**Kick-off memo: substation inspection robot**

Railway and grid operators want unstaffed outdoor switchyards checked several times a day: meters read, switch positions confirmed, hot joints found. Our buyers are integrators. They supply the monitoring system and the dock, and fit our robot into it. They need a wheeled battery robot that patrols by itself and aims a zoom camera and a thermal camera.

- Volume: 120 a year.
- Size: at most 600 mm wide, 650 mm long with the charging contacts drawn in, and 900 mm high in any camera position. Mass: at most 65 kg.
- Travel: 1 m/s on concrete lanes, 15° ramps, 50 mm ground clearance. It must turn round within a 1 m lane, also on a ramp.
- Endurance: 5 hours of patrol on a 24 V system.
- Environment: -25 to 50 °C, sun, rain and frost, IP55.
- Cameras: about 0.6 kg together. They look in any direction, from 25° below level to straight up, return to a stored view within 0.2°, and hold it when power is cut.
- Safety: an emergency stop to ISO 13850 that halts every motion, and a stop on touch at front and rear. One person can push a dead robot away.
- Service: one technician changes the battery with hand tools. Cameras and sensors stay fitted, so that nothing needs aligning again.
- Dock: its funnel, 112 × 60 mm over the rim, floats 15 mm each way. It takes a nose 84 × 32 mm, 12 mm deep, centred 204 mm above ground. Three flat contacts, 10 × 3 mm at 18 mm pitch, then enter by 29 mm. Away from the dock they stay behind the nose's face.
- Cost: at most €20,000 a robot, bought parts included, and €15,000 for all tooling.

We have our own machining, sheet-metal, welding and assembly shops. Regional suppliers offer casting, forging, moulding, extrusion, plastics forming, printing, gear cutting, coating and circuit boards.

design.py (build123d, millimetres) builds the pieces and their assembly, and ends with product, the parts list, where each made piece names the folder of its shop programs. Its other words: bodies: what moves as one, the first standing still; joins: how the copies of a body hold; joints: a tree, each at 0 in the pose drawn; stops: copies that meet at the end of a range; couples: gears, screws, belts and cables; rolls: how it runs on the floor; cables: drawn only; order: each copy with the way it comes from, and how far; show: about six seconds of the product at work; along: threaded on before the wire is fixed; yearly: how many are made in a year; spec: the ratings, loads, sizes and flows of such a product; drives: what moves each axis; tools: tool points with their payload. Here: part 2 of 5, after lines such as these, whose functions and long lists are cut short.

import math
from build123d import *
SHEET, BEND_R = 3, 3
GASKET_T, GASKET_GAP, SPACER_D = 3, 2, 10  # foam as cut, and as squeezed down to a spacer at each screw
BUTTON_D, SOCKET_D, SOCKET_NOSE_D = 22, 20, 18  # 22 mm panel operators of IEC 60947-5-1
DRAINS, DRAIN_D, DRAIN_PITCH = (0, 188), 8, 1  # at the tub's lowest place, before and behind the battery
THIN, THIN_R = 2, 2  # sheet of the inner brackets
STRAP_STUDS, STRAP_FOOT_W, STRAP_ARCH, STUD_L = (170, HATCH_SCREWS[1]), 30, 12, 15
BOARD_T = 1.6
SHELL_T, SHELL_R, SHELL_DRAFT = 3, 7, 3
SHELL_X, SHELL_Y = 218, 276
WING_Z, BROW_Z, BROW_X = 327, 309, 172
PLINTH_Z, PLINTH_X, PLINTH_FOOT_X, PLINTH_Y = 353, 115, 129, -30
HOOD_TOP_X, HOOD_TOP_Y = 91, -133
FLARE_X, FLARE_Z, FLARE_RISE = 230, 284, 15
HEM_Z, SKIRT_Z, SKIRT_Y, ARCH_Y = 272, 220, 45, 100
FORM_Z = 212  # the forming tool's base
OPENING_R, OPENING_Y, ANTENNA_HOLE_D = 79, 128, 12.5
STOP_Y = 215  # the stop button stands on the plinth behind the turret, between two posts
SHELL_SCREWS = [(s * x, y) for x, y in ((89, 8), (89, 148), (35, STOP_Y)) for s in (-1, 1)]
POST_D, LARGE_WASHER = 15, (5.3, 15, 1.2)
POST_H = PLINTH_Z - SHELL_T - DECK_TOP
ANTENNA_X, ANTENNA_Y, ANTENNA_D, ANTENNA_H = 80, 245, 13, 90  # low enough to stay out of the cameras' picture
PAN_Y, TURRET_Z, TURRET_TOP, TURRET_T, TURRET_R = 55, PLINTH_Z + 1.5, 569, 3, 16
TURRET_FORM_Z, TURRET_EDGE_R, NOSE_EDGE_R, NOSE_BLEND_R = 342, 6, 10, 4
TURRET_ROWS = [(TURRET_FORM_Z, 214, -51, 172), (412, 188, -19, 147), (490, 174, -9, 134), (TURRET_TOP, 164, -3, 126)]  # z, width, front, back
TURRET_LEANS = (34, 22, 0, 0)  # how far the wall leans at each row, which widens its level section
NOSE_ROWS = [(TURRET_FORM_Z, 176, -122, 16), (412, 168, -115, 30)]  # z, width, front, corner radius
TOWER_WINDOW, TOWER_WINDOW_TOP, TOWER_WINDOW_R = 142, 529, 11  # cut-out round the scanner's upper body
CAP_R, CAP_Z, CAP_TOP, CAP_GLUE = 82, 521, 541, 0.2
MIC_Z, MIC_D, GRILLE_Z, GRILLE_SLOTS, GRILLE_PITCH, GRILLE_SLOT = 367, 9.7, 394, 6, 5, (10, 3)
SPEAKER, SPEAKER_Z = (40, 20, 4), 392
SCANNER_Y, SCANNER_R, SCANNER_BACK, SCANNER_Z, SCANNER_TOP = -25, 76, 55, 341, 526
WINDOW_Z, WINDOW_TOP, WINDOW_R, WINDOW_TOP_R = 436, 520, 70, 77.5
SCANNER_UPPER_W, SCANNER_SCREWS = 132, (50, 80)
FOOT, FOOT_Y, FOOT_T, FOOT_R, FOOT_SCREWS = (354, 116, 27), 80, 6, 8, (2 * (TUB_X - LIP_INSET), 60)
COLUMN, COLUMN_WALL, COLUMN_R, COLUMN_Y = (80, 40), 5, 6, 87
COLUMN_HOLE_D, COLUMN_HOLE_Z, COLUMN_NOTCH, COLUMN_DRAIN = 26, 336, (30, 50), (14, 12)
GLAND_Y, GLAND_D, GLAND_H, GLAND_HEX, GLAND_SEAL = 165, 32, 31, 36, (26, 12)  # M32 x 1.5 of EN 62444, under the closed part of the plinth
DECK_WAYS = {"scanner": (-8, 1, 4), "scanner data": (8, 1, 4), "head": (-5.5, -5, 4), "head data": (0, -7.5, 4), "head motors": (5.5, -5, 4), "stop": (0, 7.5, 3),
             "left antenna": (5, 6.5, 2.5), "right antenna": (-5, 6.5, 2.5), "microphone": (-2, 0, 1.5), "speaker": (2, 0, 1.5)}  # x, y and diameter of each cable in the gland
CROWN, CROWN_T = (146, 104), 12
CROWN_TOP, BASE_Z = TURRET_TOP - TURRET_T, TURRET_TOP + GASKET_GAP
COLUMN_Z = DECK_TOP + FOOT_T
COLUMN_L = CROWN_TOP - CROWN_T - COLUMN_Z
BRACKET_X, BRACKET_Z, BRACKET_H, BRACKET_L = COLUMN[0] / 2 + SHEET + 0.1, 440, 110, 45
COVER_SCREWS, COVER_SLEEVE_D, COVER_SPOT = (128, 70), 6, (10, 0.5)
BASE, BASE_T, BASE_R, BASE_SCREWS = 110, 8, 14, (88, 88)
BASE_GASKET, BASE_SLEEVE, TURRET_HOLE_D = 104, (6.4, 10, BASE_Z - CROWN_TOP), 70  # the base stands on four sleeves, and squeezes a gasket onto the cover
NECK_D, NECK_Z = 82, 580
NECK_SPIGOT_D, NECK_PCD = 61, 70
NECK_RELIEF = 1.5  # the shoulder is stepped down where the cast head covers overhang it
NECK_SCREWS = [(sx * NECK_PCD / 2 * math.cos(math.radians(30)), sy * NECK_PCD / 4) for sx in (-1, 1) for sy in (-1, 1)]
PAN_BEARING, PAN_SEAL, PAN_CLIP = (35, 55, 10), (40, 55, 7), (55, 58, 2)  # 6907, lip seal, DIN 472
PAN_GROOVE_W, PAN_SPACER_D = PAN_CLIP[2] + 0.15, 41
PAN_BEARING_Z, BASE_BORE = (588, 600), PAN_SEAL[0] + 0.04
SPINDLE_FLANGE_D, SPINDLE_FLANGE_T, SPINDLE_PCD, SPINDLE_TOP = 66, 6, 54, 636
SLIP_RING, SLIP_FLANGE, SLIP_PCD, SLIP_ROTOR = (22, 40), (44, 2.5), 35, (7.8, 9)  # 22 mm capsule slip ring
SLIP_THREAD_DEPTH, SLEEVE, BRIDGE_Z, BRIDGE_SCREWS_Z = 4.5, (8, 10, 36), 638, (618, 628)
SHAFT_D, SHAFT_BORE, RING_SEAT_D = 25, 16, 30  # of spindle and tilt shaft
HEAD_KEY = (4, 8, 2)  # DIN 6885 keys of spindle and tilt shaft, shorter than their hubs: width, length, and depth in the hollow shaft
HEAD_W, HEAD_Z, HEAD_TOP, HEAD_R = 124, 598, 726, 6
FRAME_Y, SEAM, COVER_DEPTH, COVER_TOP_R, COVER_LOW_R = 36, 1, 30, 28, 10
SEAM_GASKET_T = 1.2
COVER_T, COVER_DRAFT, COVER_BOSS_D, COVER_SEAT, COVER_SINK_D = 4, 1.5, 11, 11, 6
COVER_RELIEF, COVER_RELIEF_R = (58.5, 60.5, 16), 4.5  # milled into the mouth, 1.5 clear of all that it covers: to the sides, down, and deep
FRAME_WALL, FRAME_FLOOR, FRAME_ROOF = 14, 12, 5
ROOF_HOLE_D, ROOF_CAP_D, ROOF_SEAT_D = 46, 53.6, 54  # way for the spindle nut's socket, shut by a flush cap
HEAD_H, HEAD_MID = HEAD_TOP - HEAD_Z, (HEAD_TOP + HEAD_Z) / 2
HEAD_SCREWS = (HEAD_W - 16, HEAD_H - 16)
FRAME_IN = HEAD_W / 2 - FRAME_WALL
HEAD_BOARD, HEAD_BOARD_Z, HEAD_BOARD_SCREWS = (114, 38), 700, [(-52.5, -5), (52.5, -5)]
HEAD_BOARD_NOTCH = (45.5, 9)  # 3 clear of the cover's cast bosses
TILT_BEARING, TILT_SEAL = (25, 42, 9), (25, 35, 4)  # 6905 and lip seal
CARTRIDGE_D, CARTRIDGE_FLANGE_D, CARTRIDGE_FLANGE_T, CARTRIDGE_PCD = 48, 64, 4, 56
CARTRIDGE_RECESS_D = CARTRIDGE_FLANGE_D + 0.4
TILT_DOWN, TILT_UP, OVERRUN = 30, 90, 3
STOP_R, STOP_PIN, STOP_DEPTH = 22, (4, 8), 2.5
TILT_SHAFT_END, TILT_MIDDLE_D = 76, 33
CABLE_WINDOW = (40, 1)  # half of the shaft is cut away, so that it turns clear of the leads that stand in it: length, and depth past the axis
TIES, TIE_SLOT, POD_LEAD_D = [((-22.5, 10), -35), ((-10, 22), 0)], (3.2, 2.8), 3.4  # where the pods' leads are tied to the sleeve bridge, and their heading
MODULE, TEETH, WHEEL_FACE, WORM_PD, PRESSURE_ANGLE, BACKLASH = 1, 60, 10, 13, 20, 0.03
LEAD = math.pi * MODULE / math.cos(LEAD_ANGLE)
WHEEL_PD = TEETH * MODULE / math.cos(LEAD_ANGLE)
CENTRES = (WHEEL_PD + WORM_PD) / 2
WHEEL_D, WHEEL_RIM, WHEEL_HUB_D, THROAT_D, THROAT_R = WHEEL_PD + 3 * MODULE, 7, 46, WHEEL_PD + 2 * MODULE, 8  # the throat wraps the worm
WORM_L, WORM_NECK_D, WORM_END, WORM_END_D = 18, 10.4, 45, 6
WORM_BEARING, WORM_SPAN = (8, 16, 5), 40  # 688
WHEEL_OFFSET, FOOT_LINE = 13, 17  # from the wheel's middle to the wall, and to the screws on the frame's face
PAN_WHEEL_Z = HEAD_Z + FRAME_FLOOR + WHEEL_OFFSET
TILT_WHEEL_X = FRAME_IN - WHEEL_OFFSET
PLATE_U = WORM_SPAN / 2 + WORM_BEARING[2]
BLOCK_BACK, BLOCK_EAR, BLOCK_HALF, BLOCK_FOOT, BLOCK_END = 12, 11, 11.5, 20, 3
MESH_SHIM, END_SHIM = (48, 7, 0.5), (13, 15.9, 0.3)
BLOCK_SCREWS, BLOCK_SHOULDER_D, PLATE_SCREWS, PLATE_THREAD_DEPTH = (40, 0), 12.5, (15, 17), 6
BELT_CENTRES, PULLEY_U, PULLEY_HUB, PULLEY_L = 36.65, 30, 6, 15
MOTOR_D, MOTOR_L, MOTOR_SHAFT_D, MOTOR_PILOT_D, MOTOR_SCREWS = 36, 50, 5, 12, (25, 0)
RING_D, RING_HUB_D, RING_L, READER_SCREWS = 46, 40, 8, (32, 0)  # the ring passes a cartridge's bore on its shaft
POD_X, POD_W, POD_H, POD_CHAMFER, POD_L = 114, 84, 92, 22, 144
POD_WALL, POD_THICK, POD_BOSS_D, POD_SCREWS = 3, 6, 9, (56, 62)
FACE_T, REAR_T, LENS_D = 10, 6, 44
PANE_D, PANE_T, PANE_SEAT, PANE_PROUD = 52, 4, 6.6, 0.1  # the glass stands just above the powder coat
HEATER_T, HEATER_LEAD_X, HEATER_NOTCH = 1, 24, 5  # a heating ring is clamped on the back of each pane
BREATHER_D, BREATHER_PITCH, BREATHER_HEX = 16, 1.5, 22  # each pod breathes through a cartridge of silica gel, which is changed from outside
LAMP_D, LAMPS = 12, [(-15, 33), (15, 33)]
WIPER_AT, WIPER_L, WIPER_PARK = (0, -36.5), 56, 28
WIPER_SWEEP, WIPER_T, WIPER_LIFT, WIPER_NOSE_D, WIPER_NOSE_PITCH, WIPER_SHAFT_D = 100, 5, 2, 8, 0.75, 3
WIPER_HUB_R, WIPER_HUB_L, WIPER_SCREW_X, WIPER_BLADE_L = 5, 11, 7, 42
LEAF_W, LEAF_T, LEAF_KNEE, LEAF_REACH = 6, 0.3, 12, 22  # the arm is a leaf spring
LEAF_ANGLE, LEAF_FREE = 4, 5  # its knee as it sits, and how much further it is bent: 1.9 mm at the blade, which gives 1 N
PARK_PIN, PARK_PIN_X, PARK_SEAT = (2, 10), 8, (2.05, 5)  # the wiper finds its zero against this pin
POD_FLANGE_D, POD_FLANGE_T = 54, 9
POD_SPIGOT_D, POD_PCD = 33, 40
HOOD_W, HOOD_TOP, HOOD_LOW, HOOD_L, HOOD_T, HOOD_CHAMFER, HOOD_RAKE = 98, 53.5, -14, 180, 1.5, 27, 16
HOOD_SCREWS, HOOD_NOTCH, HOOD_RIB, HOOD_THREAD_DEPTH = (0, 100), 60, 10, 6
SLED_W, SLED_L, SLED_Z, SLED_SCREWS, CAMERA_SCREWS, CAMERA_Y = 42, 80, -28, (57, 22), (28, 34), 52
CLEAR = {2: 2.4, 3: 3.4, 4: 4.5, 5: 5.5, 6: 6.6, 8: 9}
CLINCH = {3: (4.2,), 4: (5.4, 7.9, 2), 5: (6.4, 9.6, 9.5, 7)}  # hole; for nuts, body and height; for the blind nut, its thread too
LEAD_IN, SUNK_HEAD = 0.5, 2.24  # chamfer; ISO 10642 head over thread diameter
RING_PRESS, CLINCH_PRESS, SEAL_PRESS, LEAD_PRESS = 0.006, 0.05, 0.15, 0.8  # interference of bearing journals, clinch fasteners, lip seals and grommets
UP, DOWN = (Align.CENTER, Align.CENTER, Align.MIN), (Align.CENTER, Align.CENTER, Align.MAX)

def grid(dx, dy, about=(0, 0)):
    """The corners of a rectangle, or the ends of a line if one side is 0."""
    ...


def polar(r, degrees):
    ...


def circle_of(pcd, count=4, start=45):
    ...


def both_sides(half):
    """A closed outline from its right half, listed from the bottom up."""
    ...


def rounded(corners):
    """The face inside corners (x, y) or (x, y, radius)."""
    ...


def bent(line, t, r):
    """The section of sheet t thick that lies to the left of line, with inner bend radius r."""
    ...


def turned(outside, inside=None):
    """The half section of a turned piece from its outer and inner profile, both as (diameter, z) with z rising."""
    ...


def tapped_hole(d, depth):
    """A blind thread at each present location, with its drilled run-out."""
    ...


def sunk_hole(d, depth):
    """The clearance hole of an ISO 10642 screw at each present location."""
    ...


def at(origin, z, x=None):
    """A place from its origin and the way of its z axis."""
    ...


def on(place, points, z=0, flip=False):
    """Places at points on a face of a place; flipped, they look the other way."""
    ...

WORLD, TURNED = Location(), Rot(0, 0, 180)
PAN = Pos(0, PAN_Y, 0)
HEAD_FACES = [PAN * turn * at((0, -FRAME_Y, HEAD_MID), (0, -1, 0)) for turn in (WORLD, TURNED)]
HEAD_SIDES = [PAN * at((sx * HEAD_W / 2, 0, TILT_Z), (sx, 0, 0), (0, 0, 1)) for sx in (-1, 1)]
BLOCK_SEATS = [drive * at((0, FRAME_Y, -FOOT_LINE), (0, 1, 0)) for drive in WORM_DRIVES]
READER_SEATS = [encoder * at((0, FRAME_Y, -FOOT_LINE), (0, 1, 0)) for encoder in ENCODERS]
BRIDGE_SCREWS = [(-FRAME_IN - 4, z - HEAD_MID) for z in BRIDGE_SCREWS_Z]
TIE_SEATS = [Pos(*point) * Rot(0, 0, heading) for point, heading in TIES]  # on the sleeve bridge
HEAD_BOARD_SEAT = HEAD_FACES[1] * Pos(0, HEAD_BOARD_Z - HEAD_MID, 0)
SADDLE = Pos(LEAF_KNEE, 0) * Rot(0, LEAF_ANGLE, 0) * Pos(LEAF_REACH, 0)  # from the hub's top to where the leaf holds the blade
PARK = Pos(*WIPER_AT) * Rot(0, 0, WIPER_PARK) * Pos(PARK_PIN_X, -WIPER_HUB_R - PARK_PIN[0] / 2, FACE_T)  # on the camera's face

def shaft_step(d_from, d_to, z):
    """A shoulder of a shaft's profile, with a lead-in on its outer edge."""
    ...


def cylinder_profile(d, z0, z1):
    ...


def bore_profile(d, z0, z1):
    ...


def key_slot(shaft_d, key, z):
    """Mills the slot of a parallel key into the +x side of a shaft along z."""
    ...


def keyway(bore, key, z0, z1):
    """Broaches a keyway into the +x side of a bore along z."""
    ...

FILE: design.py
# ================================================================ shell and turret
def shell_blocks():
    """The corners of the convex blocks that make up the shell, each SHELL_R inside its skin."""
    r, lean = SHELL_R, math.tan(math.radians(SHELL_DRAFT))

    def wall(x, y, z, out_x, out_y):
        return [(x, y, z), (x + out_x * (z - FORM_Z + r) * lean, y + out_y * (z - FORM_Z + r) * lean, FORM_Z - r)]

    x, y, top, brow = SHELL_X - r, SHELL_Y - r, WING_Z - r, BROW_Z - r
    wing = [*wall(x, -y, top, 1, -1), *wall(x, y, top, 1, 1), *wall(PLINTH_X - r, y, top, 0, 1), *wall(BROW_X, -y - (top - brow) * lean, brow, 0, -1), *wall(PLINTH_FOOT_X - r, HOOD_TOP_Y, top, -1, 0)]
    hood = [*wall(BROW_X, 2 - y, brow, 0, -1), *wall(PLINTH_FOOT_X - r, y - 2, top, 0, 1), *wall(x - 11, 28 - y, top - 8, 0, 0), (PLINTH_FOOT_X + r, PLINTH_Y, top - 4),
            (HOOD_TOP_X - r, HOOD_TOP_Y + r, PLINTH_Z - r), (PLINTH_X - r, PLINTH_Y, PLINTH_Z - r), (PLINTH_X - r, y - 5, PLINTH_Z - r)]
    lip, low = FLARE_X - r, FLARE_Z - r
    run = low - FORM_Z + r
    flare = [*wall(lip, 9 - y, low, 1, -1), (lip, -ARCH_Y, low), (lip + run * lean, run - ARCH_Y, FORM_Z - r),
             *wall(x - 6, 9 - y, low + FLARE_RISE, 0, -1), (x - 6, -ARCH_Y - 4, low + FLARE_RISE), (x - 6, run - ARCH_Y, FORM_Z - r)]
    sill = SKIRT_Z + FLARE_Z - HEM_Z - r
    skirt = [p for s in (-1, 1) for p in (*wall(lip + 1, s * (SKIRT_Y + 25), sill, 1, 0), *wall(x - 5, s * (SKIRT_Y + 25), sill + FLARE_RISE, 0, 0))]
    sides = [wing, flare, [(px, -py, pz) for px, py, pz in flare], skirt]
    return [hood + [(-px, py, pz) for px, py, pz in hood]] + [[(s * px, py, pz) for px, py, pz in block] for block in sides for s in (-1, 1)]


def shell_body(inset=0):
    with BuildPart() as body:
        for corners in shell_blocks():
            with BuildPart():
                ConvexPolyhedron(corners, align=None)
                offset(amount=SHELL_R - inset, kind=Kind.ARC)
    return body.part


HEM = both_sides([(SKIRT_Y, SKIRT_Z), (ARCH_Y, HEM_Z), (SHELL_Y + 30, HEM_Z)])
OPENING = [(x, y, OPENING_R if y < 0 else 12) for x, y in both_sides([(OPENING_R, SCANNER_Y - OPENING_R), (OPENING_R, OPENING_Y)])]


def make_shell():
    with BuildPart() as shell:
        add(shell_body())
        add(shell_body(SHELL_T), mode=Mode.SUBTRACT)
        hem = [*HEM[:3], (HEM[2][0], FORM_Z - 30), (HEM[3][0], FORM_Z - 30), *HEM[3:]]
        extrude(Plane.YZ * rounded(hem), FLARE_X + 30, both=True, mode=Mode.SUBTRACT)  # wheel arches and skirts
        with BuildSketch(Plane.XY.offset(PLINTH_Z)):
            add(rounded(OPENING))
            with Locations(SHELL_SCREWS):
                Circle(CLEAR[6] / 2)
            with Locations(grid(2 * ANTENNA_X, 0, (0, ANTENNA_Y))):
                Circle(ANTENNA_HOLE_D / 2)
            with Locations((0, STOP_Y)):
                Circle(BUTTON_D / 2 + 0.15)
        extrude(amount=2 * SHELL_T, both=True, mode=Mode.SUBTRACT)
    return shell.part


def turret_body(inset=0):
    """Tower and nose; inset, it is the room inside them."""
    with BuildPart() as body:
        with BuildPart() as tower:
            for (z, width, front, back), lean in zip(TURRET_ROWS, TURRET_LEANS):
                wall = inset / math.cos(math.radians(lean))
                with BuildSketch(Plane.XY.offset(min(z, TURRET_TOP - inset))), Locations((0, (front + back) / 2)):
                    RectangleRounded(width - 2 * wall, back - front - 2 * wall, TURRET_R - wall)
            loft()
            fillet(tower.edges().group_by(Axis.Z)[-1], TURRET_EDGE_R - inset)
        with BuildPart() as nose:
            for z, width, front, r in NOSE_ROWS:
                with BuildSketch(Plane.XY.offset(z)):
                    add(rounded(both_sides([(width / 2 - inset, front + inset, r - inset), (width / 2 - inset, PAN_Y)])))
            loft()
            split(bisect_by=Plane.XY.offset(NOSE_ROWS[1][0] - inset), keep=Keep.BOTTOM)
            fillet(nose.edges().group_by(Axis.Z)[-1].sort_by(Axis.Y)[:-1], NOSE_EDGE_R - inset)
        fillet([edge for edge in new_edges(tower.part, nose.part, combined=body.part) if edge.center().Z > TURRET_FORM_Z + 1], NOSE_BLEND_R + inset)
    return body.part


def nose_face(z, inset=0):
    """The place at height z on the nose's front, or inset behind it, with its z axis pointing inward."""
    (z0, _, y0, _), (z1, _, y1, _) = NOSE_ROWS
    return at((0, y0 + inset + (y1 - y0) * (z - z0) / (z1 - z0), z), (0, z1 - z0, y0 - y1))


NOSE_OPENING = [(x, y, OPENING_R if y < 0 else 12) for x, y in both_sides([(OPENING_R, SCANNER_Y - OPENING_R), (OPENING_R, PAN_Y + 15)])]
TOWER_OPENING = [(x, z, TOWER_WINDOW_R) for x, z in both_sides([(TOWER_WINDOW / 2, WINDOW_Z + 2 - TOWER_WINDOW_R), (TOWER_WINDOW / 2, TOWER_WINDOW_TOP)])]
GRILLE_X = [(k - (GRILLE_SLOTS - 1) / 2) * GRILLE_PITCH for k in range(GRILLE_SLOTS)]
MIC_BACK, SPEAKER_SEAT = nose_face(MIC_Z, 6).position, nose_face(SPEAKER_Z, TURRET_T)


def make_turret_cover():
    with BuildPart() as cover:
        add(turret_body())
        add(turret_body(TURRET_T), mode=Mode.SUBTRACT)
        split(bisect_by=Plane.XY.offset(TURRET_Z))
        extrude(Pos(0, 0, GRILLE_Z) * rounded(NOSE_OPENING), WINDOW_Z + 2 - GRILLE_Z, mode=Mode.SUBTRACT)
        extrude(Plane.XZ * rounded(TOWER_OPENING), 2 * TURRET_R, both=True, mode=Mode.SUBTRACT)
        with BuildSketch(Plane.XY.offset(TURRET_TOP)), Locations((0, PAN_Y)):
            Circle(TURRET_HOLE_D / 2)
            with Locations(grid(*BASE_SCREWS)):
                Circle(BASE_SLEEVE[1] / 2 + 0.3)
        extrude(amount=-TURRET_T - 1, mode=Mode.SUBTRACT)
        with Locations(on(PAN, grid(*COVER_SCREWS), TURRET_TOP)):
            CounterBoreHole(COVER_SLEEVE_D / 2 + 0.15, COVER_SPOT[0] / 2, COVER_SPOT[1], TURRET_T + 1)
        with BuildSketch(Plane.XZ.offset(OPENING_R - SCANNER_Y)):
            with Locations((0, MIC_Z)):
                Circle(MIC_D / 2 + 0.15)
            with Locations([(x, GRILLE_Z) for x in GRILLE_X]):
                SlotOverall(*GRILLE_SLOT, rotation=90)
        extrude(amount=20, mode=Mode.SUBTRACT)
    return cover.part


def make_scanner_cap():
    """The roof over the scanner's window; its back lies against the tower."""
    with BuildPart() as cap:
        for inset, back, mode in ((0, -3.5, Mode.ADD), (TURRET_T, -11, Mode.SUBTRACT)):
            with BuildPart(mode=mode) as lid:
                extrude(Pos(0, 0, CAP_Z - inset) * rounded(both_sides([(CAP_R - inset, SCANNER_Y - CAP_R + inset, CAP_R - inset), (CAP_R - inset, back)])), CAP_TOP - CAP_Z)
                fillet(lid.edges().group_by(Axis.Z)[-1].sort_by(Axis.Y)[:-1], 8 - inset)
        add(turret_body(-CAP_GLUE), mode=Mode.SUBTRACT)
        with Locations((0, 0, CAP_Z)):
            Box(SCANNER_UPPER_W + 4, 60, 2 * (SCANNER_TOP + 2 - CAP_Z), mode=Mode.SUBTRACT)
    return cap.part


def make_turret_foot():
    """A channel that is screwed through the deck to both lips of the tub, and is their cross member."""
    length, width, height = FOOT
    with BuildPart() as foot:
        extrude(Plane.YZ * bent([(-width / 2, height), (-width / 2, 0), (width / 2, 0), (width / 2, height)], FOOT_T, FOOT_R), length / 2, both=True)
        with Locations(grid(*FOOT_SCREWS)):
            Hole(CLEAR[6] / 2)
    return foot.part


def make_turret_column():
    width, depth = COLUMN
    with BuildPart() as column:
        with BuildSketch():
            RectangleRounded(width, depth, COLUMN_R)
            RectangleRounded(width - 2 * COLUMN_WALL, depth - 2 * COLUMN_WALL, COLUMN_R - COLUMN_WALL, mode=Mode.SUBTRACT)
        extrude(amount=COLUMN_L)
        with BuildSketch(Plane.XZ), Locations((0, COLUMN_L)):
            SlotOverall(2 * COLUMN_NOTCH[1], COLUMN_NOTCH[0], rotation=90)
        extrude(amount=depth, mode=Mode.SUBTRACT)  # way in for the head's cable
        with BuildSketch(Plane.XZ):
            SlotOverall(2 * COLUMN_DRAIN[1], COLUMN_DRAIN[0], rotation=90)
        extrude(amount=depth, both=True, mode=Mode.SUBTRACT)  # drains, which the weld leaves open
        with Locations(at((0, 0, COLUMN_HOLE_Z - COLUMN_Z), (0, 1, 0))):
            Hole(COLUMN_HOLE_D / 2)
        with Locations([at((0, 0, z - COLUMN_Z), (1, 0, 0)) for _, z in grid(0, SCANNER_SCREWS[1], (0, BRACKET_Z))]):
            Hole(2.5)
    return column.part


def crown_plan():
    with BuildSketch() as plan:
        RectangleRounded(*CROWN, 6)
        Circle(SPINDLE_FLANGE_D / 2 + 0.5, mode=Mode.SUBTRACT)
    return plan.sketch


def make_turret_crown():
    with BuildPart() as crown:
        with BuildSketch():
            add(crown_plan())
        extrude(amount=CROWN_T)
        with Locations(grid(*BASE_SCREWS)):
            Hole(3)
        with Locations(grid(*COVER_SCREWS)):
            Hole(2)
    return crown.part


def make_scanner_bracket():
    x = BRACKET_X
    with BuildPart() as bracket:
        extrude(bent([(-x, BRACKET_L), (-x, 0), (x, 0), (x, BRACKET_L)], SHEET, BEND_R), BRACKET_H / 2, both=True)
        with Locations(on(at((0, 0, 0), (0, -1, 0)), grid(*SCANNER_SCREWS))):
            Hole(CLEAR[6] / 2, SHEET)
        with BuildSketch(Plane.YZ), Locations(grid(0, SCANNER_SCREWS[1], (COLUMN_Y - SCANNER_BACK, 0))):
            SlotOverall(CLEAR[5] + 3, CLEAR[5])  # slots to level the scan plane
        extrude(amount=x, both=True, mode=Mode.SUBTRACT)
    return bracket.part


# ================================================================ pan joint
def make_pan_base():
    with BuildPart() as base:
        with BuildSketch():
            RectangleRounded(BASE, BASE, BASE_R)
            Circle(BASE_BORE / 2, mode=Mode.SUBTRACT)
        extrude(amount=BASE_T)
        chamfer(base.edges().group_by(Axis.Z)[-1], LEAD_IN)
        with Locations(grid(*BASE_SCREWS)):
            Hole(CLEAR[6] / 2)
        with Locations(circle_of(SPINDLE_PCD)):
            Hole(2)
    return base.part


def make_base_gasket():
    with BuildPart() as gasket:
        with BuildSketch():
            RectangleRounded(BASE_GASKET, BASE_GASKET, 8)
            Circle(TURRET_HOLE_D / 2, mode=Mode.SUBTRACT)
            with Locations(grid(*BASE_SCREWS)):
                Circle(BASE_SLEEVE[1] / 2, mode=Mode.SUBTRACT)
        extrude(amount=GASKET_T)
    return gasket.part


# The spindle's z = 0 is the face that bears on the base; each step ends short of what it carries, so that the nut clamps wheel, encoder ring and inner rings.
SPINDLE_STEPS = [z - BASE_Z for z in (PAN_BEARING_Z[0], PAN_BEARING_Z[1] + PAN_BEARING[2] - 0.5, PAN_WHEEL_Z - WHEEL_FACE / 2 - 0.5, SPINDLE_TOP)]
SPINDLE_OUT = [*cylinder_profile(SPINDLE_FLANGE_D, -SPINDLE_FLANGE_T, 0), (PAN_SEAL[0], 0), *shaft_step(PAN_SEAL[0], PAN_BEARING[0], SPINDLE_STEPS[0]),
               *shaft_step(PAN_BEARING[0], RING_SEAT_D - 0.02, SPINDLE_STEPS[1]), *shaft_step(RING_SEAT_D - 0.02, SHAFT_D - 0.02, SPINDLE_STEPS[2]),
               (SHAFT_D - 0.02, SPINDLE_STEPS[3] - 1), (SHAFT_D - 2, SPINDLE_STEPS[3])]
SPINDLE_POCKET = (SLIP_RING[0] + 1, SLIP_RING[1] + 1 - SPINDLE_FLANGE_T)
SPINDLE_IN = [*bore_profile(SPINDLE_POCKET[0], -SPINDLE_FLANGE_T, 0)[:2], SPINDLE_POCKET, (SHAFT_BORE, SPINDLE_POCKET[1]), (SHAFT_BORE, SPINDLE_STEPS[3])]


def make_pan_spindle():
    with BuildPart() as spindle:
        revolve(turned(SPINDLE_OUT, SPINDLE_IN), Axis.Z)
        key_slot(SHAFT_D, HEAD_KEY, PAN_WHEEL_Z - BASE_Z)
        with Locations(circle_of(SPINDLE_PCD)):
            Hole(CLEAR[4] / 2)
        with Locations(on(WORLD, circle_of(SLIP_PCD, 3, 0), -SPINDLE_FLANGE_T, True)):
            tapped_hole(3, SLIP_THREAD_DEPTH)
    return spindle.part


NECK_H = HEAD_Z - NECK_Z
NECK_OUT = [*cylinder_profile(NECK_D, -NECK_H, 0), (NECK_SPIGOT_D - 0.03, 0), *cylinder_profile(NECK_SPIGOT_D - 0.03, 0, FRAME_FLOOR - 0.5)[2:]]
NECK_IN = bore_profile(PAN_BEARING[1], -NECK_H, FRAME_FLOOR - 0.5)
NECK_SINK = (8, 5)


def make_neck():
    """It turns with the head and overhangs the seal as a rain skirt; z = 0 bears on the frame."""
    with BuildPart() as neck:
        revolve(turned(NECK_OUT, NECK_IN), Axis.Z)
        with Locations((0, 0, PAN_BEARING_Z[1] - HEAD_Z)):
            Cylinder(PAN_CLIP[1] / 2, PAN_GROOVE_W, align=DOWN, mode=Mode.SUBTRACT)
        with Locations(on(WORLD, NECK_SCREWS, -NECK_H, True)):
            CounterBoreHole(CLEAR[4] / 2, NECK_SINK[0] / 2, NECK_SINK[1], NECK_H)
        with BuildSketch():
            Rectangle(NECK_D, NECK_D)
            Rectangle(NECK_D, 2 * FRAME_Y, mode=Mode.SUBTRACT)
        extrude(amount=-NECK_RELIEF, mode=Mode.SUBTRACT)
    return neck.part


def make_sleeve_bridge():
    """Holds the sleeve that turns the slip ring's rotor, and the pods' leads under the tilt shaft; its origin is on the pan axis, at its underside."""
    left, right, face = -FRAME_IN + 2, -24, -FRAME_Y
    with BuildPart() as bridge:
        extrude(Plane.YZ.offset(left) * bent([(face, -8), (face, 0), (face + 8, 0)], THIN, THIN_R), right - left)
        with BuildSketch():
            add(rounded([(left, face + 6), (right, face + 6), (10, -5, 4), (10, 29, 6), (-32, 29, 6), (-32, -4, 4), (left, -20, 4)]))
            Circle(SLEEVE[1] / 2 + 0.1, mode=Mode.SUBTRACT)
            with Locations(TIE_SEATS), Locations(grid(0, POD_LEAD_D + TIE_SLOT[1])):
                Rectangle(*TIE_SLOT, mode=Mode.SUBTRACT)
        extrude(amount=THIN)
        with BuildSketch(Plane.XZ.offset(FRAME_Y)):
            add(rounded([(left - 11, -23.7, 3), (right, -23.7, 2), (right, -5), (left - 11, -5, 2)]))
            with Locations([(x, y + HEAD_MID - BRIDGE_Z) for x, y in BRIDGE_SCREWS]):
                Circle(CLEAR[3] / 2, mode=Mode.SUBTRACT)
        extrude(amount=THIN)
    return bridge.part


# ================================================================ head
FRAME_ORIGIN = PAN * Pos(0, 0, HEAD_MID)
FRAME_ROOM = [(x, z, 7) for x, z in both_sides([(FRAME_IN, FRAME_FLOOR - HEAD_H / 2), (FRAME_IN, HEAD_H / 2 - FRAME_ROOF)])]
# Blind M3 threads in the frame's front and rear face, with their depths.
FRAME_THREADS = [(FRAME_ORIGIN.inverse() * place, depth) for places, depth in (
    ([p for face in HEAD_FACES for p in on(face, grid(*HEAD_SCREWS))], 9), ([p for seat in BLOCK_SEATS for p in on(seat, grid(*BLOCK_SCREWS))], 8.5),
    ([p for seat in READER_SEATS for p in on(seat, grid(*READER_SCREWS))], 5), (on(HEAD_FACES[0], BRIDGE_SCREWS) + on(HEAD_BOARD_SEAT, HEAD_BOARD_SCREWS), 7.5)) for place in places]
STOP_ANGLE = (TILT_UP - TILT_DOWN) / 2  # the cartridges are clocked to the middle of the tilt range
CARTRIDGES = [side * Rot(0, 0, way * STOP_ANGLE) for side, way in zip(HEAD_SIDES, (1, -1))]
CARTRIDGE_SCREWS = circle_of(CARTRIDGE_PCD, 4, 15)


def make_head_frame():
    with BuildPart() as frame:
        with BuildSketch(Plane.XZ):
            RectangleRounded(HEAD_W, HEAD_H, HEAD_R)
            add(rounded(FRAME_ROOM), mode=Mode.SUBTRACT)
        extrude(amount=FRAME_Y, both=True)
        with Locations([FRAME_ORIGIN.inverse() * place for place in CARTRIDGES]):
            CounterBoreHole(CARTRIDGE_D / 2, CARTRIDGE_RECESS_D / 2, CARTRIDGE_FLANGE_T, FRAME_WALL)
            with Locations(CARTRIDGE_SCREWS):
                Hole(1.5, FRAME_WALL)
        with Locations((0, 0, -HEAD_H / 2)):
            Hole(NECK_SPIGOT_D / 2, FRAME_FLOOR)
            with Locations(NECK_SCREWS):
                Hole(2, FRAME_FLOOR)
        with Locations((0, 0, HEAD_H / 2)):
            CounterBoreHole(ROOF_HOLE_D / 2, ROOF_SEAT_D / 2, THIN, FRAME_ROOF)
        for place, depth in FRAME_THREADS:
            with Locations(place):
                tapped_hole(3, depth)
    return frame.part


def make_roof_cap():
    with BuildPart() as cap:
        Cylinder(ROOF_CAP_D / 2, THIN, align=UP)
    return cap.part


def cover_body(inset=0, past=0):
    """The outside of a head cover, or with inset the room in it, from past below its rim."""
    lean = math.tan(math.radians(COVER_DRAFT))
    with BuildPart() as body:
        with BuildSketch(Plane.XY.offset(-past)):
            Rectangle(HEAD_W - 2 * inset + 2 * past * lean, HEAD_H - 2 * inset + 2 * past * lean)
        with BuildSketch(Plane.XY.offset(COVER_DEPTH - inset)):
            Rectangle(HEAD_W - 2 * inset - 2 * (COVER_DEPTH - inset) * lean, HEAD_H - 2 * inset - 2 * (COVER_DEPTH - inset) * lean)
        loft()
        fillet(body.edges().group_by(Axis.Z)[-1].sort_by(Axis.Y)[-1], COVER_TOP_R - inset)
        fillet(body.edges().group_by(Axis.Z)[-1].sort_by(Axis.Y)[0], COVER_LOW_R - inset)
        sides = body.faces().sort_by(Axis.X)
        fillet([e for side in (sides[0], sides[-1]) for e in side.edges().sort_by(Axis.Z)[1:]], max(HEAD_R - inset, 3))
    return body.part


def cover_room(past=0):
    """The room in a head cover, less a boss in each corner."""
    reach = COVER_BOSS_D / 2
    with BuildPart() as room:
        add(cover_body(COVER_T, past))
        for x, y in grid(*HEAD_SCREWS):
            boss = rounded([(x + sx * (12 if sx * x > 0 else reach), y + sy * (12 if sy * y > 0 else reach), 4) for sx, sy in ((-1, -1), (1, -1), (1, 1), (-1, 1))])
            extrude(Pos(0, 0, -past) * boss, COVER_DEPTH + past, taper=-COVER_DRAFT, mode=Mode.SUBTRACT)
            fillet(room.edges(Select.NEW).filter_by(lambda edge: edge.center().Z > 0.5 - past), 2)
    return room.part


def cover_reliefs():
    """Across the mouth between the corner bosses, and down to its bottom wall."""
    x, y = (span / 2 - COVER_BOSS_D / 2 - 0.5 for span in HEAD_SCREWS)
    return [rounded(both_sides([(half, low, COVER_RELIEF_R), (half, high, COVER_RELIEF_R)])) for half, low, high in ((COVER_RELIEF[0], -y, y), (x, -COVER_RELIEF[1], 0))]


def make_head_cover():
    with BuildPart() as cover:
        add(cover_body())
        add(cover_room(), mode=Mode.SUBTRACT)
        for relief in cover_reliefs():
            extrude(relief, COVER_RELIEF[2], mode=Mode.SUBTRACT)
        with Locations([(x, y, COVER_DEPTH) for x, y in grid(*HEAD_SCREWS)]):
            CounterBoreHole(CLEAR[3] / 2, COVER_SINK_D / 2, COVER_DEPTH - COVER_SEAT)
    return cover.part


def make_head_gasket():
    with BuildPart() as gasket:
        with BuildSketch():
            RectangleRounded(HEAD_W, HEAD_H, HEAD_R)
            with BuildSketch(mode=Mode.SUBTRACT):
                RectangleRounded(HEAD_W - 2 * COVER_T, HEAD_H - 2 * COVER_T, 3)
                with Locations(grid(HEAD_SCREWS[0] + 4, HEAD_SCREWS[1] + 4)):
                    RectangleRounded(COVER_BOSS_D + 4, COVER_BOSS_D + 4, 4, mode=Mode.SUBTRACT)
                add(cover_reliefs())
            with Locations(grid(*HEAD_SCREWS)):
                Circle(CLEAR[3] / 2, mode=Mode.SUBTRACT)
        extrude(amount=SEAM_GASKET_T)
    return gasket.part


HEAD_BOARD_OUTLINE = both_sides([(HEAD_BOARD[0] / 2, -HEAD_BOARD[1] / 2, 2), (HEAD_BOARD[0] / 2, HEAD_BOARD_NOTCH[1], 2), (*HEAD_BOARD_NOTCH, 2), (HEAD_BOARD_NOTCH[0], HEAD_BOARD[1] / 2, 2)])


def make_head_board():
    with BuildPart() as board:
        with BuildSketch():
            add(rounded(HEAD_BOARD_OUTLINE))
            with Locations(HEAD_BOARD_SCREWS):
                Circle(1.6, mode=Mode.SUBTRACT)
        extrude(amount=BOARD_T)
    return board.part


# ================================================================ worm drive
# Worm and throated wheel touch along lines, two teeth at a time: 205 MPa at the rated 3.6 N m and 275 at the peak of 6.5, where the bronze bears 300.
# They run in a synthetic worm gear grease for -40 to 120 C.
WHEEL_OUT = [(WHEEL_HUB_D, -WHEEL_FACE / 2), (WHEEL_HUB_D + 2, -WHEEL_RIM / 2), (WHEEL_D, -WHEEL_RIM / 2), (WHEEL_D, WHEEL_RIM / 2), (WHEEL_HUB_D + 2, WHEEL_RIM / 2), (WHEEL_HUB_D, WHEEL_FACE / 2)]
HOB_R = WORM_PD / 2 + 1.25 * MODULE


def wheel_root(z):
    return CENTRES - math.sqrt(HOB_R ** 2 - z ** 2)


def wheel_flank(z, side, r):
    """The point at radius r of the involute that the worm's section at height z rolls off, as a rack."""
    pitch_r, worm_r, rise = WHEEL_PD / 2, WORM_PD / 2, LEAD / (2 * math.pi)
    wrap = math.asin(z / worm_r)
    slope = WORM_SLOPE * math.cos(wrap) + side * rise / worm_r * math.sin(wrap)
    half = (LEAD + BACKLASH) / 4 - slope * worm_r * (1 - math.cos(wrap))
    a = math.acos(pitch_r * math.cos(math.atan(slope)) / r)
    return (*polar(r, math.degrees(rise * wrap / pitch_r + side * (half / pitch_r + math.tan(a) - a - slope + math.atan(slope)))), z)


def make_worm_wheel():
    sections = []
    for z in ((k / 3 - 1) * (WHEEL_RIM / 2 + 0.2) for k in range(7)):
        rising, falling = ([wheel_flank(z, side, wheel_root(z) + (WHEEL_D / 2 + 0.1 - wheel_root(z)) * k / 2) for k in range(3)] for side in (-1, 1))
        sections.append(Wire([Edge.make_three_point_arc(*rising), Edge.make_line(rising[2], falling[2]), Edge.make_three_point_arc(*falling[::-1]), Edge.make_line(falling[0], rising[0])]))
    gap = Solid.make_loft(sections)
    with BuildPart() as wheel:
        revolve(turned(WHEEL_OUT, bore_profile(SHAFT_D, -WHEEL_FACE / 2, WHEEL_FACE / 2)), Axis.Z)
        Torus(THROAT_D / 2 + THROAT_R, THROAT_R, mode=Mode.SUBTRACT)
        with PolarLocations(0, TEETH, 180 / TEETH):
            add(gap, mode=Mode.SUBTRACT, clean=False)
        keyway(SHAFT_D, HEAD_KEY, -WHEEL_FACE, WHEEL_FACE)
    return wheel.part


WORM_D, WORM_ROOT_D = WORM_PD + 2 * MODULE, WORM_PD - 2.5 * MODULE
WORM_SLOPE = math.tan(math.radians(PRESSURE_ANGLE))
WORM_GROOVE = (LEAD + BACKLASH) / 2 - 2.5 * MODULE * WORM_SLOPE  # its width at the root
WORM_JOURNAL = WORM_BEARING[0] + RING_PRESS
WORM_OUT = [(WORM_JOURNAL - 0.6, -PLATE_U), (WORM_JOURNAL, 0.3 - PLATE_U), (WORM_JOURNAL, -WORM_SPAN / 2), (WORM_NECK_D, -WORM_SPAN / 2),
            (WORM_NECK_D, -WORM_L / 2 - 2), (WORM_D, -WORM_L / 2), (WORM_D, WORM_L / 2), (WORM_NECK_D, WORM_L / 2 + 2), (WORM_NECK_D, WORM_SPAN / 2), (WORM_JOURNAL, WORM_SPAN / 2),
            *shaft_step(WORM_JOURNAL, WORM_END_D - 0.02, PLATE_U + 1), *cylinder_profile(WORM_END_D - 0.02, 0, WORM_END)[2:]]
WORM_FLAT = (0.5, 6)  # depth and length, for the pulley's set screw


def make_worm():
    root, rise = WORM_ROOT_D / 2, 2.5 * MODULE
    section = Plane.XZ * rounded([(root, -WORM_GROOVE / 2), (root + rise, -WORM_GROOVE / 2 - rise * WORM_SLOPE), (root + rise, WORM_GROOVE / 2 + rise * WORM_SLOPE), (root, WORM_GROOVE / 2)])
    with BuildPart() as groove:
        with BuildLine():
            Helix(LEAD, LEAD, WORM_PD / 2)
        sweep(section, is_frenet=True)
    with BuildPart() as worm:
        revolve(turned(WORM_OUT), Axis.Z)
        for k in range(-5, 4):
            add(Pos(0, 0, (k + 0.5) * LEAD) * groove.part, mode=Mode.SUBTRACT)
        with Locations((WORM_END_D / 2, 0, PULLEY_U + PULLEY_HUB / 2)):
            Box(2 * WORM_FLAT[0], WORM_END_D, WORM_FLAT[1], mode=Mode.SUBTRACT)
    return worm.part


BLOCK_AXIS = CENTRES - FRAME_Y - MESH_SHIM[2]  # of the worm, above the face that bears on the shim

def make_worm_block():
    """x runs along the worm and y = 0 bears on the shim."""
    start = -PLATE_U - BLOCK_END
    with BuildPart() as block:
        with Locations((start, 0, -BLOCK_FOOT)):
            Box(PLATE_U - start, BLOCK_BACK, BLOCK_FOOT + BLOCK_HALF, align=Align.MIN)
        with Locations((start, -BLOCK_EAR, -BLOCK_HALF)):
            Box(PLATE_U - start, BLOCK_EAR, 2 * BLOCK_HALF, align=Align.MIN)
        Box(WORM_SPAN, BLOCK_EAR, 2 * BLOCK_HALF, align=(Align.CENTER, Align.MAX, Align.CENTER), mode=Mode.SUBTRACT)
        with Locations(at((PLATE_U, BLOCK_AXIS, 0), (1, 0, 0))):
            CounterBoreHole(BLOCK_SHOULDER_D / 2, WORM_BEARING[1] / 2, 2 * PLATE_U + END_SHIM[2])
            with Locations(grid(*PLATE_SCREWS)):
                tapped_hole(3, PLATE_THREAD_DEPTH)
        with Locations(on(at((0, BLOCK_BACK, -FOOT_LINE), (0, 1, 0)), grid(*BLOCK_SCREWS))):
            Hole(CLEAR[3] / 2)
    return block.part


def make_mesh_shim():
    with BuildPart() as shim:
        with BuildSketch():
            RectangleRounded(*MESH_SHIM[:2], 1)
            with Locations(grid(*BLOCK_SCREWS)):
                Circle(CLEAR[3] / 2, mode=Mode.SUBTRACT)
        extrude(amount=MESH_SHIM[2])
    return shim.part


def make_motor_plate():
    half, low, top = MOTOR_D / 2, BLOCK_HALF + 0.8, BELT_CENTRES + 11
    with BuildPart() as plate:
        with BuildSketch():
            add(rounded(both_sides([(low, -low, 2), (low, 16, 5), (half, 26, 5), (half, top, 5)])))
            Circle(6.75, mode=Mode.SUBTRACT)
            with Locations(grid(*PLATE_SCREWS)):
                Circle(CLEAR[3] / 2, mode=Mode.SUBTRACT)
            with Locations((0, BELT_CENTRES)):  # slots to tighten the belt
                SlotOverall(MOTOR_PILOT_D + 3.4, MOTOR_PILOT_D + 0.4, rotation=90, mode=Mode.SUBTRACT)
                with Locations(grid(*MOTOR_SCREWS)):
                    SlotOverall(CLEAR[3] + 3, CLEAR[3], rotation=90, mode=Mode.SUBTRACT)
        extrude(amount=SHEET)
    return plate.part


# ================================================================ tilt joint
TILT_SHOULDER, RING_FLOAT = TILT_WHEEL_X - WHEEL_FACE / 2, 0.5
RING_SHOULDER = RING_FLOAT + RING_L - FRAME_IN
TILT_SHAFT_OUT = [*cylinder_profile(SHAFT_D - 0.02, -TILT_SHAFT_END, 0)[:2], *shaft_step(SHAFT_D - 0.02, RING_SEAT_D - 0.02, -FRAME_IN),
                  *shaft_step(RING_SEAT_D - 0.02, TILT_MIDDLE_D, RING_SHOULDER), *shaft_step(TILT_MIDDLE_D, SHAFT_D - 0.02, TILT_SHOULDER), *cylinder_profile(SHAFT_D - 0.02, 0, TILT_SHAFT_END)[2:]]
SET_SCREW_X = POD_X - POD_W / 2 - POD_FLANGE_T / 2
TILT_KEYS, TILT_FLAT = (TILT_WHEEL_X, -SET_SCREW_X - 0.5, SET_SCREW_X + 0.5), (0.6, 5)  # flat: depth and length


def make_tilt_shaft():
    with BuildPart() as shaft:
        revolve(turned(TILT_SHAFT_OUT, bore_profile(SHAFT_BORE, -TILT_SHAFT_END, TILT_SHAFT_END)), Axis.Z)
        for z in TILT_KEYS:
            key_slot(SHAFT_D, HEAD_KEY, z)
        with Locations([(0, way * SHAFT_D / 2, way * SET_SCREW_X) for way in (-1, 1)]):
            Box(SHAFT_D, 2 * TILT_FLAT[0], TILT_FLAT[1], mode=Mode.SUBTRACT)  # the pods' set screws sit in these flats
        with Locations(Rot(0, 0, STOP_ANGLE) * Pos(CABLE_WINDOW[1], 0)):  # the window looks straight down in the middle of the tilt range
            Box(TILT_MIDDLE_D, 2 * TILT_MIDDLE_D, CABLE_WINDOW[0], align=(Align.MAX, Align.CENTER, Align.CENTER), mode=Mode.SUBTRACT)
    return shaft.part


SPACER_L = FRAME_IN - TILT_WHEEL_X - WHEEL_FACE / 2 - 0.2  # end float, so that no tolerance squeezes the bearings
SPACER_OUT, SPACER_IN = cylinder_profile(RING_SEAT_D + 1, 0, SPACER_L), bore_profile(SHAFT_D + 0.1, 0, SPACER_L)


def make_wheel_spacer():
    with BuildPart() as spacer:
        revolve(turned(SPACER_OUT, SPACER_IN), Axis.Z)
    return spacer.part


CARTRIDGE_SHOULDER = TILT_BEARING[2] - FRAME_WALL
CARTRIDGE_OUT = [*cylinder_profile(CARTRIDGE_D - 0.03, -FRAME_WALL, 0)[:2], (CARTRIDGE_D - 0.03, -CARTRIDGE_FLANGE_T), *cylinder_profile(CARTRIDGE_FLANGE_D, -CARTRIDGE_FLANGE_T, 0)]
CARTRIDGE_IN = [*bore_profile(TILT_BEARING[1], -FRAME_WALL, 0)[:2], (TILT_BEARING[1], CARTRIDGE_SHOULDER), (TILT_SEAL[1], CARTRIDGE_SHOULDER), *bore_profile(TILT_SEAL[1], 0, 0)[2:]]
STOP_ARC = (TILT_UP + TILT_DOWN) / 2 + OVERRUN


def make_bearing_cartridge():
    with BuildPart() as cartridge:
        revolve(turned(CARTRIDGE_OUT, CARTRIDGE_IN), Axis.Z)
        with Locations(CARTRIDGE_SCREWS):
            sunk_hole(3, CARTRIDGE_FLANGE_T)
        with BuildSketch():  # the stop pin runs in this slot
            SlotArc(CenterArc((0, 0), STOP_R, -STOP_ARC, 2 * STOP_ARC), STOP_PIN[0] + 0.5)
        extrude(amount=-STOP_DEPTH, mode=Mode.SUBTRACT)
    return cartridge.part


POD_FLANGE_L = POD_FLANGE_T + POD_THICK
POD_FLANGE_OUT = [*cylinder_profile(POD_FLANGE_D, 0, POD_FLANGE_T), (POD_SPIGOT_D - 0.05, POD_FLANGE_T), *cylinder_profile(POD_SPIGOT_D - 0.05, 0, POD_FLANGE_L)[2:]]
POD_FLANGE_IN = bore_profile(SHAFT_D, 0, POD_FLANGE_L)
STOP_PIN_DEPTH = STOP_PIN[1] - 3


def make_pod_flange():
    with BuildPart() as flange:
        revolve(turned(POD_FLANGE_OUT, POD_FLANGE_IN), Axis.Z)
        keyway(SHAFT_D, HEAD_KEY, 0, POD_FLANGE_L)
        with Locations(on(WORLD, circle_of(POD_PCD), 0, True)):
            sunk_hole(4, POD_FLANGE_T)
        with Locations((STOP_R, 0)):
            Cylinder(STOP_PIN[0] / 2, STOP_PIN_DEPTH, align=UP, mode=Mode.SUBTRACT)
        with Locations(at((0, 0, POD_FLANGE_T / 2), (0, 1, 0))):
            Cylinder(2, POD_FLANGE_D, align=UP, mode=Mode.SUBTRACT)  # set screw, level, so that a driver reaches it along the slot beside the head
    return flange.part


# ================================================================ pods
def octagon(inset=0):
    x, y, c = POD_W / 2 - inset, POD_H / 2 - inset, POD_CHAMFER - inset * (2 - math.sqrt(2))
    return rounded([(px, py, 10 - inset) for px, py in both_sides([(x - c, -y), (x, c - y), (x, y - c), (x - c, y)])])


def pod_section():
    """The extruded profile: four screw bosses, a thick wall for the flange, and a rib for the hood."""
    with BuildSketch() as section:
        add(octagon())
        with BuildSketch(mode=Mode.SUBTRACT):
            add(octagon(POD_WALL))
            with Locations(grid(*POD_SCREWS)):
                Circle(POD_BOSS_D / 2, mode=Mode.SUBTRACT)
            with Locations((-POD_W / 2, 0)):
                Rectangle(2 * POD_THICK, POD_H, mode=Mode.SUBTRACT)
            with Locations((0, POD_H / 2)):
                RectangleRounded(12, 2 * HOOD_RIB, 2, mode=Mode.SUBTRACT)
    return section.sketch


POD_SIDE = at((-POD_W / 2, 0, 0), (-1, 0, 0))
POD_THREAD_DEPTH = 10


def make_pod_tube():
    with BuildPart() as tube:
        extrude(Plane.XZ * pod_section(), POD_L / 2, both=True)
        with Locations([p for way in (-1, 1) for p in on(at((0, way * POD_L / 2, 0), (0, way, 0)), grid(*POD_SCREWS))]):
            tapped_hole(3, POD_THREAD_DEPTH)
        with Locations(POD_SIDE):
            Hole(POD_SPIGOT_D / 2, POD_THICK)
            with Locations(circle_of(POD_PCD)):
                Hole(2, POD_THICK)
        with Locations([(x, y, POD_H / 2) for x, y in grid(*HOOD_SCREWS)]):
            tapped_hole(3, HOOD_THREAD_DEPTH)
    return tube.part


def make_pod_gasket():
    with BuildPart() as gasket:
        with BuildSketch():
            add(octagon())
            add(octagon(POD_WALL), mode=Mode.SUBTRACT)
            with Locations(grid(*POD_SCREWS)):
                Circle(POD_BOSS_D / 2)
                Circle(CLEAR[3] / 2, mode=Mode.SUBTRACT)
        extrude(amount=SEAM_GASKET_T)
    return gasket.part


PANE_BORE, SLED_THREAD_DEPTH, THERMAL_BEVEL = PANE_D + 0.4, 5, 2


def pod_face(bevel):
    with BuildPart() as face:
        extrude(octagon(), FACE_T)
        chamfer(face.edges().group_by(Axis.Z)[-1], LEAD_IN)
        with Locations((0, 0, FACE_T)):
            CounterSinkHole(LENS_D / 2, LENS_D / 2 + bevel, FACE_T, 90)
            with Locations(grid(*POD_SCREWS)):
                sunk_hole(3, FACE_T)
        Cylinder(PANE_BORE / 2, PANE_SEAT, align=UP, mode=Mode.SUBTRACT)
        with Locations(on(WORLD, grid(*SLED_SCREWS), 0, True)):
            tapped_hole(3, SLED_THREAD_DEPTH)
    return face.part


def make_thermal_face():
    return pod_face(THERMAL_BEVEL)


def make_camera_face():
    with BuildPart() as face:
        add(pod_face(LEAD_IN))
        with Locations(LAMPS):
            Hole(LAMP_D / 2)
        with Locations(WIPER_AT):
            Hole(WIPER_NOSE_D / 2)
        with Locations(PARK):
            Hole(PARK_SEAT[0] / 2, PARK_SEAT[1])
    return face.part


def make_pod_rear():
    with BuildPart() as rear:
        extrude(octagon(), REAR_T)
        Hole(BREATHER_D / 2)
        with Locations([(x, y, REAR_T) for x, y in grid(*POD_SCREWS)]):
            sunk_hole(3, REAR_T)
    return rear.part


def make_camera_sled():
    """Its flange, at z = 0, clamps heating ring and pane on their O-ring; the camera stands on its bed."""
    half, ear, knee = SLED_W / 2, SLED_SCREWS[0] / 2 + 5, SLED_Z + THIN_R + 1
    with BuildPart() as sled:
        extrude(Plane.YZ * bent([(knee + 1, 0), (SLED_Z - THIN, 0), (SLED_Z - THIN, -SLED_L)], THIN, THIN_R), half, both=True)
        with BuildSketch():
            add(rounded(both_sides([(half, knee), (ear, -16, 3), (ear, 16, 3), (half - 4, 26, 3)])))
            Circle(LENS_D / 2 - 0.5, mode=Mode.SUBTRACT)
            SlotCenterToCenter(2 * HEATER_LEAD_X, HEATER_NOTCH, mode=Mode.SUBTRACT)  # way for the ring's leads
            with Locations(grid(*SLED_SCREWS)):
                Circle(CLEAR[3] / 2, mode=Mode.SUBTRACT)
        extrude(amount=-THIN)
        with Locations(on(at((0, SLED_Z, -CAMERA_Y), (0, 1, 0)), grid(*CAMERA_SCREWS))):
            Hole(CLEAR[3] / 2, THIN)
    return sled.part


def make_hood():
    x, top, c = HOOD_W / 2, HOOD_TOP, HOOD_CHAMFER
    line = [(x, HOOD_LOW), (x, top - c), (x - c, top), (c - x, top), (-x, top - c), (-x, HOOD_LOW)]
    with BuildPart() as hood:
        for way in (-1, 1):
            extrude(Plane.XZ.offset(way * HOOD_NOTCH / 2) * bent(line, HOOD_T, 6), way * (HOOD_L - HOOD_NOTCH) / 2)
        extrude(Plane.XZ * bent([*line[:4], (5 - x, top - c + 5)], HOOD_T, 6), HOOD_NOTCH / 2, both=True)  # notched over the pod's flange
        for way in (-1, 1):
            rake = [(way * HOOD_L / 2, top - c - 12), (way * HOOD_L / 2, HOOD_LOW), (way * (HOOD_L / 2 - HOOD_RAKE), HOOD_LOW)]
            extrude(Plane.YZ * rounded(rake), x, both=True, mode=Mode.SUBTRACT)
        with Locations([(px, py, top) for px, py in grid(*HOOD_SCREWS)]):
            Hole(CLEAR[3] / 2, HOOD_T)
    return hood.part


WIPER_OUTLINE = [(-WIPER_HUB_R, -WIPER_HUB_R, 4), (WIPER_HUB_L, -WIPER_HUB_R, 1.5), (WIPER_HUB_L, WIPER_HUB_R, 1.5), (-WIPER_HUB_R, WIPER_HUB_R, 4)]


def make_wiper_hub():
    with BuildPart() as hub:
        extrude(rounded(WIPER_OUTLINE), WIPER_T)
        Hole(WIPER_SHAFT_D / 2)
        with Locations((WIPER_SCREW_X, 0)):
            Hole(1)
        with Locations(at((0, 0, WIPER_T / 2), (0, -1, 0))):
            Cylinder(1, WIPER_HUB_R, align=UP, mode=Mode.SUBTRACT)  # set screw
    return hub.part


def make_wiper_arm():
    """It lies on the hub, where the shaft's end and a screw keep it in line."""
    run, drop = polar(LEAF_REACH + 3.5, -LEAF_ANGLE)
    with BuildPart() as arm:
        extrude(Plane.XZ * bent([(-4, 0), (LEAF_KNEE, 0), (LEAF_KNEE + run, drop)], LEAF_T, 2), LEAF_W / 2, both=True)
        Hole(WIPER_SHAFT_D / 2 + 0.1)
        with Locations(Pos(WIPER_SCREW_X, 0), SADDLE):
            Hole(CLEAR[2] / 2, 1)
    return arm.part


# ================================================================ standard parts
def hex_socket(across, z, depth):
    extrude(Pos(0, 0, z) * rounded([polar(across / math.sqrt(3), 60 * k) for k in range(6)]), -depth, mode=Mode.SUBTRACT)


def hexagon(across, z, height):
    extrude(Pos(0, 0, z) * rounded([polar(across / math.sqrt(3), 60 * k) for k in range(6)]), height)


def make_cap_screw(d, length):
    """ISO 4762."""
    head, key = {2: (3.8, 1.5), 3: (5.5, 2.5), 4: (7, 3), 5: (8.5, 4)}[d]
    with BuildPart() as screw:
        revolve(turned([(d, -length), (d, 0), (head, 0), (head, 0.9 * d), (head - 0.2 * d, d)]), Axis.Z)
        hex_socket(key, d, 0.55 * d)
    return screw.part


def make_hex_screw(d, length):
    """ISO 4017."""
    across, height = {6: (10, 4)}[d]
    with BuildPart() as screw:
        hexagon(across, 0, height)
        Cylinder(d / 2, length, align=DOWN)
    return screw.part


def make_button_screw(d, length):
    """ISO 7380."""
    head, key = {3: (5.7, 2), 4: (7.6, 2.5), 5: (9.5, 3), 6: (10.5, 4), 8: (14, 5)}[d]
    with BuildPart() as screw:
        revolve(turned([(d, -length), (d, 0), (head, 0), (head, 0.08 * d), (0.8 * head, 0.36 * d), (0.5 * head, 0.55 * d)]), Axis.Z)
        hex_socket(key, 0.55 * d, 0.35 * d)
    return screw.part


def make_sunk_screw(d, length):
    """ISO 10642."""
    with BuildPart() as screw:
        revolve(turned([(d, -length), (d, -0.62 * d), (SUNK_HEAD * d, 0)]), Axis.Z)
        hex_socket({3: 2, 4: 2.5}[d], 0, 0.4 * d)
    return screw.part


def make_set_screw(d, length):
    """ISO 4026."""
    with BuildPart() as screw:
        Cylinder(d / 2, length, align=DOWN)
        hex_socket(d / 2, 0, 0.4 * length)
    return screw.part


def make_nut(d, across, height, collar=0):
    with BuildPart() as nut:
        hexagon(across, 0, height)
        Cylinder(0.45 * across, height + collar, align=UP)
        Hole(d / 2)
    return nut.part


def make_ring(bore, outside, height):
    """A washer, spacer or sleeve."""
    with BuildPart() as ring:
        Cylinder(outside / 2, height, align=UP)
        Hole(bore / 2)
    return ring.part


def make_clinch_nut(d):
    hole, body, height = CLINCH[d]
    with BuildPart() as nut:
        revolve(turned([(hole + CLINCH_PRESS, -0.9), (hole + CLINCH_PRESS, 0), (body, 0), (body, height)], [(d, -0.9), (d, height)]), Axis.Z)
    return nut.part


def make_blind_nut():
    """Its closed end keeps water out of the tub."""
    shank, body, height, depth = CLINCH[5][0] + CLINCH_PRESS, *CLINCH[5][1:]
    with BuildPart() as nut:
        revolve(turned([(shank, -0.9), (shank, 0), (body, 0), (body, height - 1), (body - 2, height)], [(5, -0.9), (5, depth), (0, depth), (0, height)]), Axis.Z)
    return nut.part


def make_stud():
    """Self-clinching, with its head flush at z = 0."""
    with BuildPart() as stud:
        revolve(turned([(5 + CLINCH_PRESS, 0), (5 + CLINCH_PRESS, 2), (5, 2), (5, STUD_L - 0.6), (3.8, STUD_L)]), Axis.Z)
    return stud.part


def make_pin(d, length):
    with BuildPart() as pin:
        revolve(turned([(0.8 * d, 0), (d, 0.1 * d), (d, length - 0.1 * d), (0.8 * d, length)]), Axis.Z)
    return pin.part


def make_key(width, length):
    """DIN 6885 A, lying along z with its underside at x = 0."""
    with BuildPart() as key:
        with BuildSketch(Plane.YZ):
            SlotOverall(length, width, rotation=90)
        extrude(amount=width)
    return key.part


def make_inner_ring(bore, outside, width):
    race, edge = bore + 0.32 * (outside - bore), min(0.5, bore / 25)
    with BuildPart() as ring:
        revolve(turned([(race, 0), (race, width)], [(bore + 2 * edge, 0), (bore, edge), (bore, width - edge), (bore + 2 * edge, width)]), Axis.Z)
    return ring.part


def make_outer_ring(bore, outside, width):
    """With the balls and seals of its bearing."""
    inner, race, edge = bore + 0.32 * (outside - bore) + 0.1, outside - 0.3 * (outside - bore), min(0.5, bore / 25)
    with BuildPart() as ring:
        revolve(turned([(outside - 2 * edge, 0), (outside, edge), (outside, width - edge), (outside - 2 * edge, width)],
                       [(race, 0), (race, 0.3), (inner, 0.3), (inner, width - 0.3), (race, width - 0.3), (race, width)]), Axis.Z)
    return ring.part


def make_lip_seal(shaft, outside, width):
    """Open toward -z."""
    with BuildPart() as seal:
        revolve(turned([(outside + SEAL_PRESS, 0), (outside + SEAL_PRESS, width)], [(outside - 2.4, 0), (outside - 2.4, width - 1.2), (shaft + 4, width - 1.2), (shaft + 2.4, 0.8), (shaft - 0.2, 1.2), (shaft + 2, width)]), Axis.Z)
    return seal.part


def make_circlip(bore, groove, thickness):
    """DIN 472, as it sits in its groove."""
    with BuildPart() as clip:
        with BuildSketch():
            Circle(groove / 2)
            Circle(bore / 2 - 2.8, mode=Mode.SUBTRACT)
            with Locations((bore / 2, 0)):
                Rectangle(12, 8, mode=Mode.SUBTRACT)
            with Locations(polar(bore / 2 - 1.2, 14), polar(bore / 2 - 1.2, -14)):
                Circle(1, mode=Mode.SUBTRACT)
        extrude(amount=thickness)
    return clip.part


def make_o_ring(bore, cord):
    with BuildPart() as ring:
        Torus((bore + cord) / 2, cord / 2)
    return ring.part


def make_spindle_nut():
    """KM5 slotted lock nut, M25 x 1.5."""
    with BuildPart() as nut:
        revolve(turned([(38, 0), (38, 5), (33, 7)], [(SHAFT_D, 0), (SHAFT_D, 7)]), Axis.Z)
        with PolarLocations(19, 4):
            Box(4, 5, 7, align=UP, mode=Mode.SUBTRACT)
    return nut.part


def make_shell_post():
    with BuildPart() as post:
        Cylinder(POST_D / 2, POST_H, align=UP)
        Cylinder(2.5, 8, align=DOWN)
        with Locations((0, 0, POST_H)):
            Hole(2.5, 12)
    return post.part


GLAND_SEAL_Z = GLAND_H - 2 - GLAND_SEAL[1]


def make_gland():
    """Body and dome nut, tightened, with the hexagon's seat at z = 0."""
    with BuildPart() as gland:
        revolve(turned([(GLAND_D, -8), (GLAND_D, 0), (GLAND_D - 1, 0), (GLAND_D - 1, GLAND_H - 6), (GLAND_HEX - 1, GLAND_H - 6), (GLAND_SEAL[0] + 2, GLAND_H)]), Axis.Z)
        hexagon(GLAND_HEX, 0, 7)
        hexagon(GLAND_HEX, 12, GLAND_H - 18)
        Hole(GLAND_SEAL[0] / 2 - 2)
        with Locations((0, 0, GLAND_SEAL_Z)):
            Cylinder(GLAND_SEAL[0] / 2, GLAND_SEAL[1], align=UP, mode=Mode.SUBTRACT)
    return gland.part


def make_gland_insert():
    """As the dome nut squeezes it onto the cables."""
    with BuildPart() as insert:
        Cylinder(GLAND_SEAL[0] / 2, GLAND_SEAL[1], align=UP)
        for x, y, cable_d in DECK_WAYS.values():
            with Locations((x, y)):
                Hole(cable_d / 2)
    return insert.part


def make_drain():
    """Its head seats at z = 0; the water leaves it sideways, so that no jet runs in."""
    with BuildPart() as drain:
        hexagon(13, 0, 4)
        Cylinder(DRAIN_D / 2, SHEET, align=DOWN)
        with Locations((0, 0, 3)):
            Cylinder(2.5, SHEET + 3, align=DOWN, mode=Mode.SUBTRACT)
        with Locations(at((0, 0, 2), (0, 1, 0))):
            Hole(0.75)
    return drain.part


def make_breather():
    """Its head seats at z = 0."""
    with BuildPart() as breather:
        hexagon(BREATHER_HEX, 0, 5)
        revolve(turned([(BREATHER_D - 2, -26), (BREATHER_D - 2, -8), (BREATHER_D, -8), (BREATHER_D, 0)]), Axis.Z)
    return breather.part
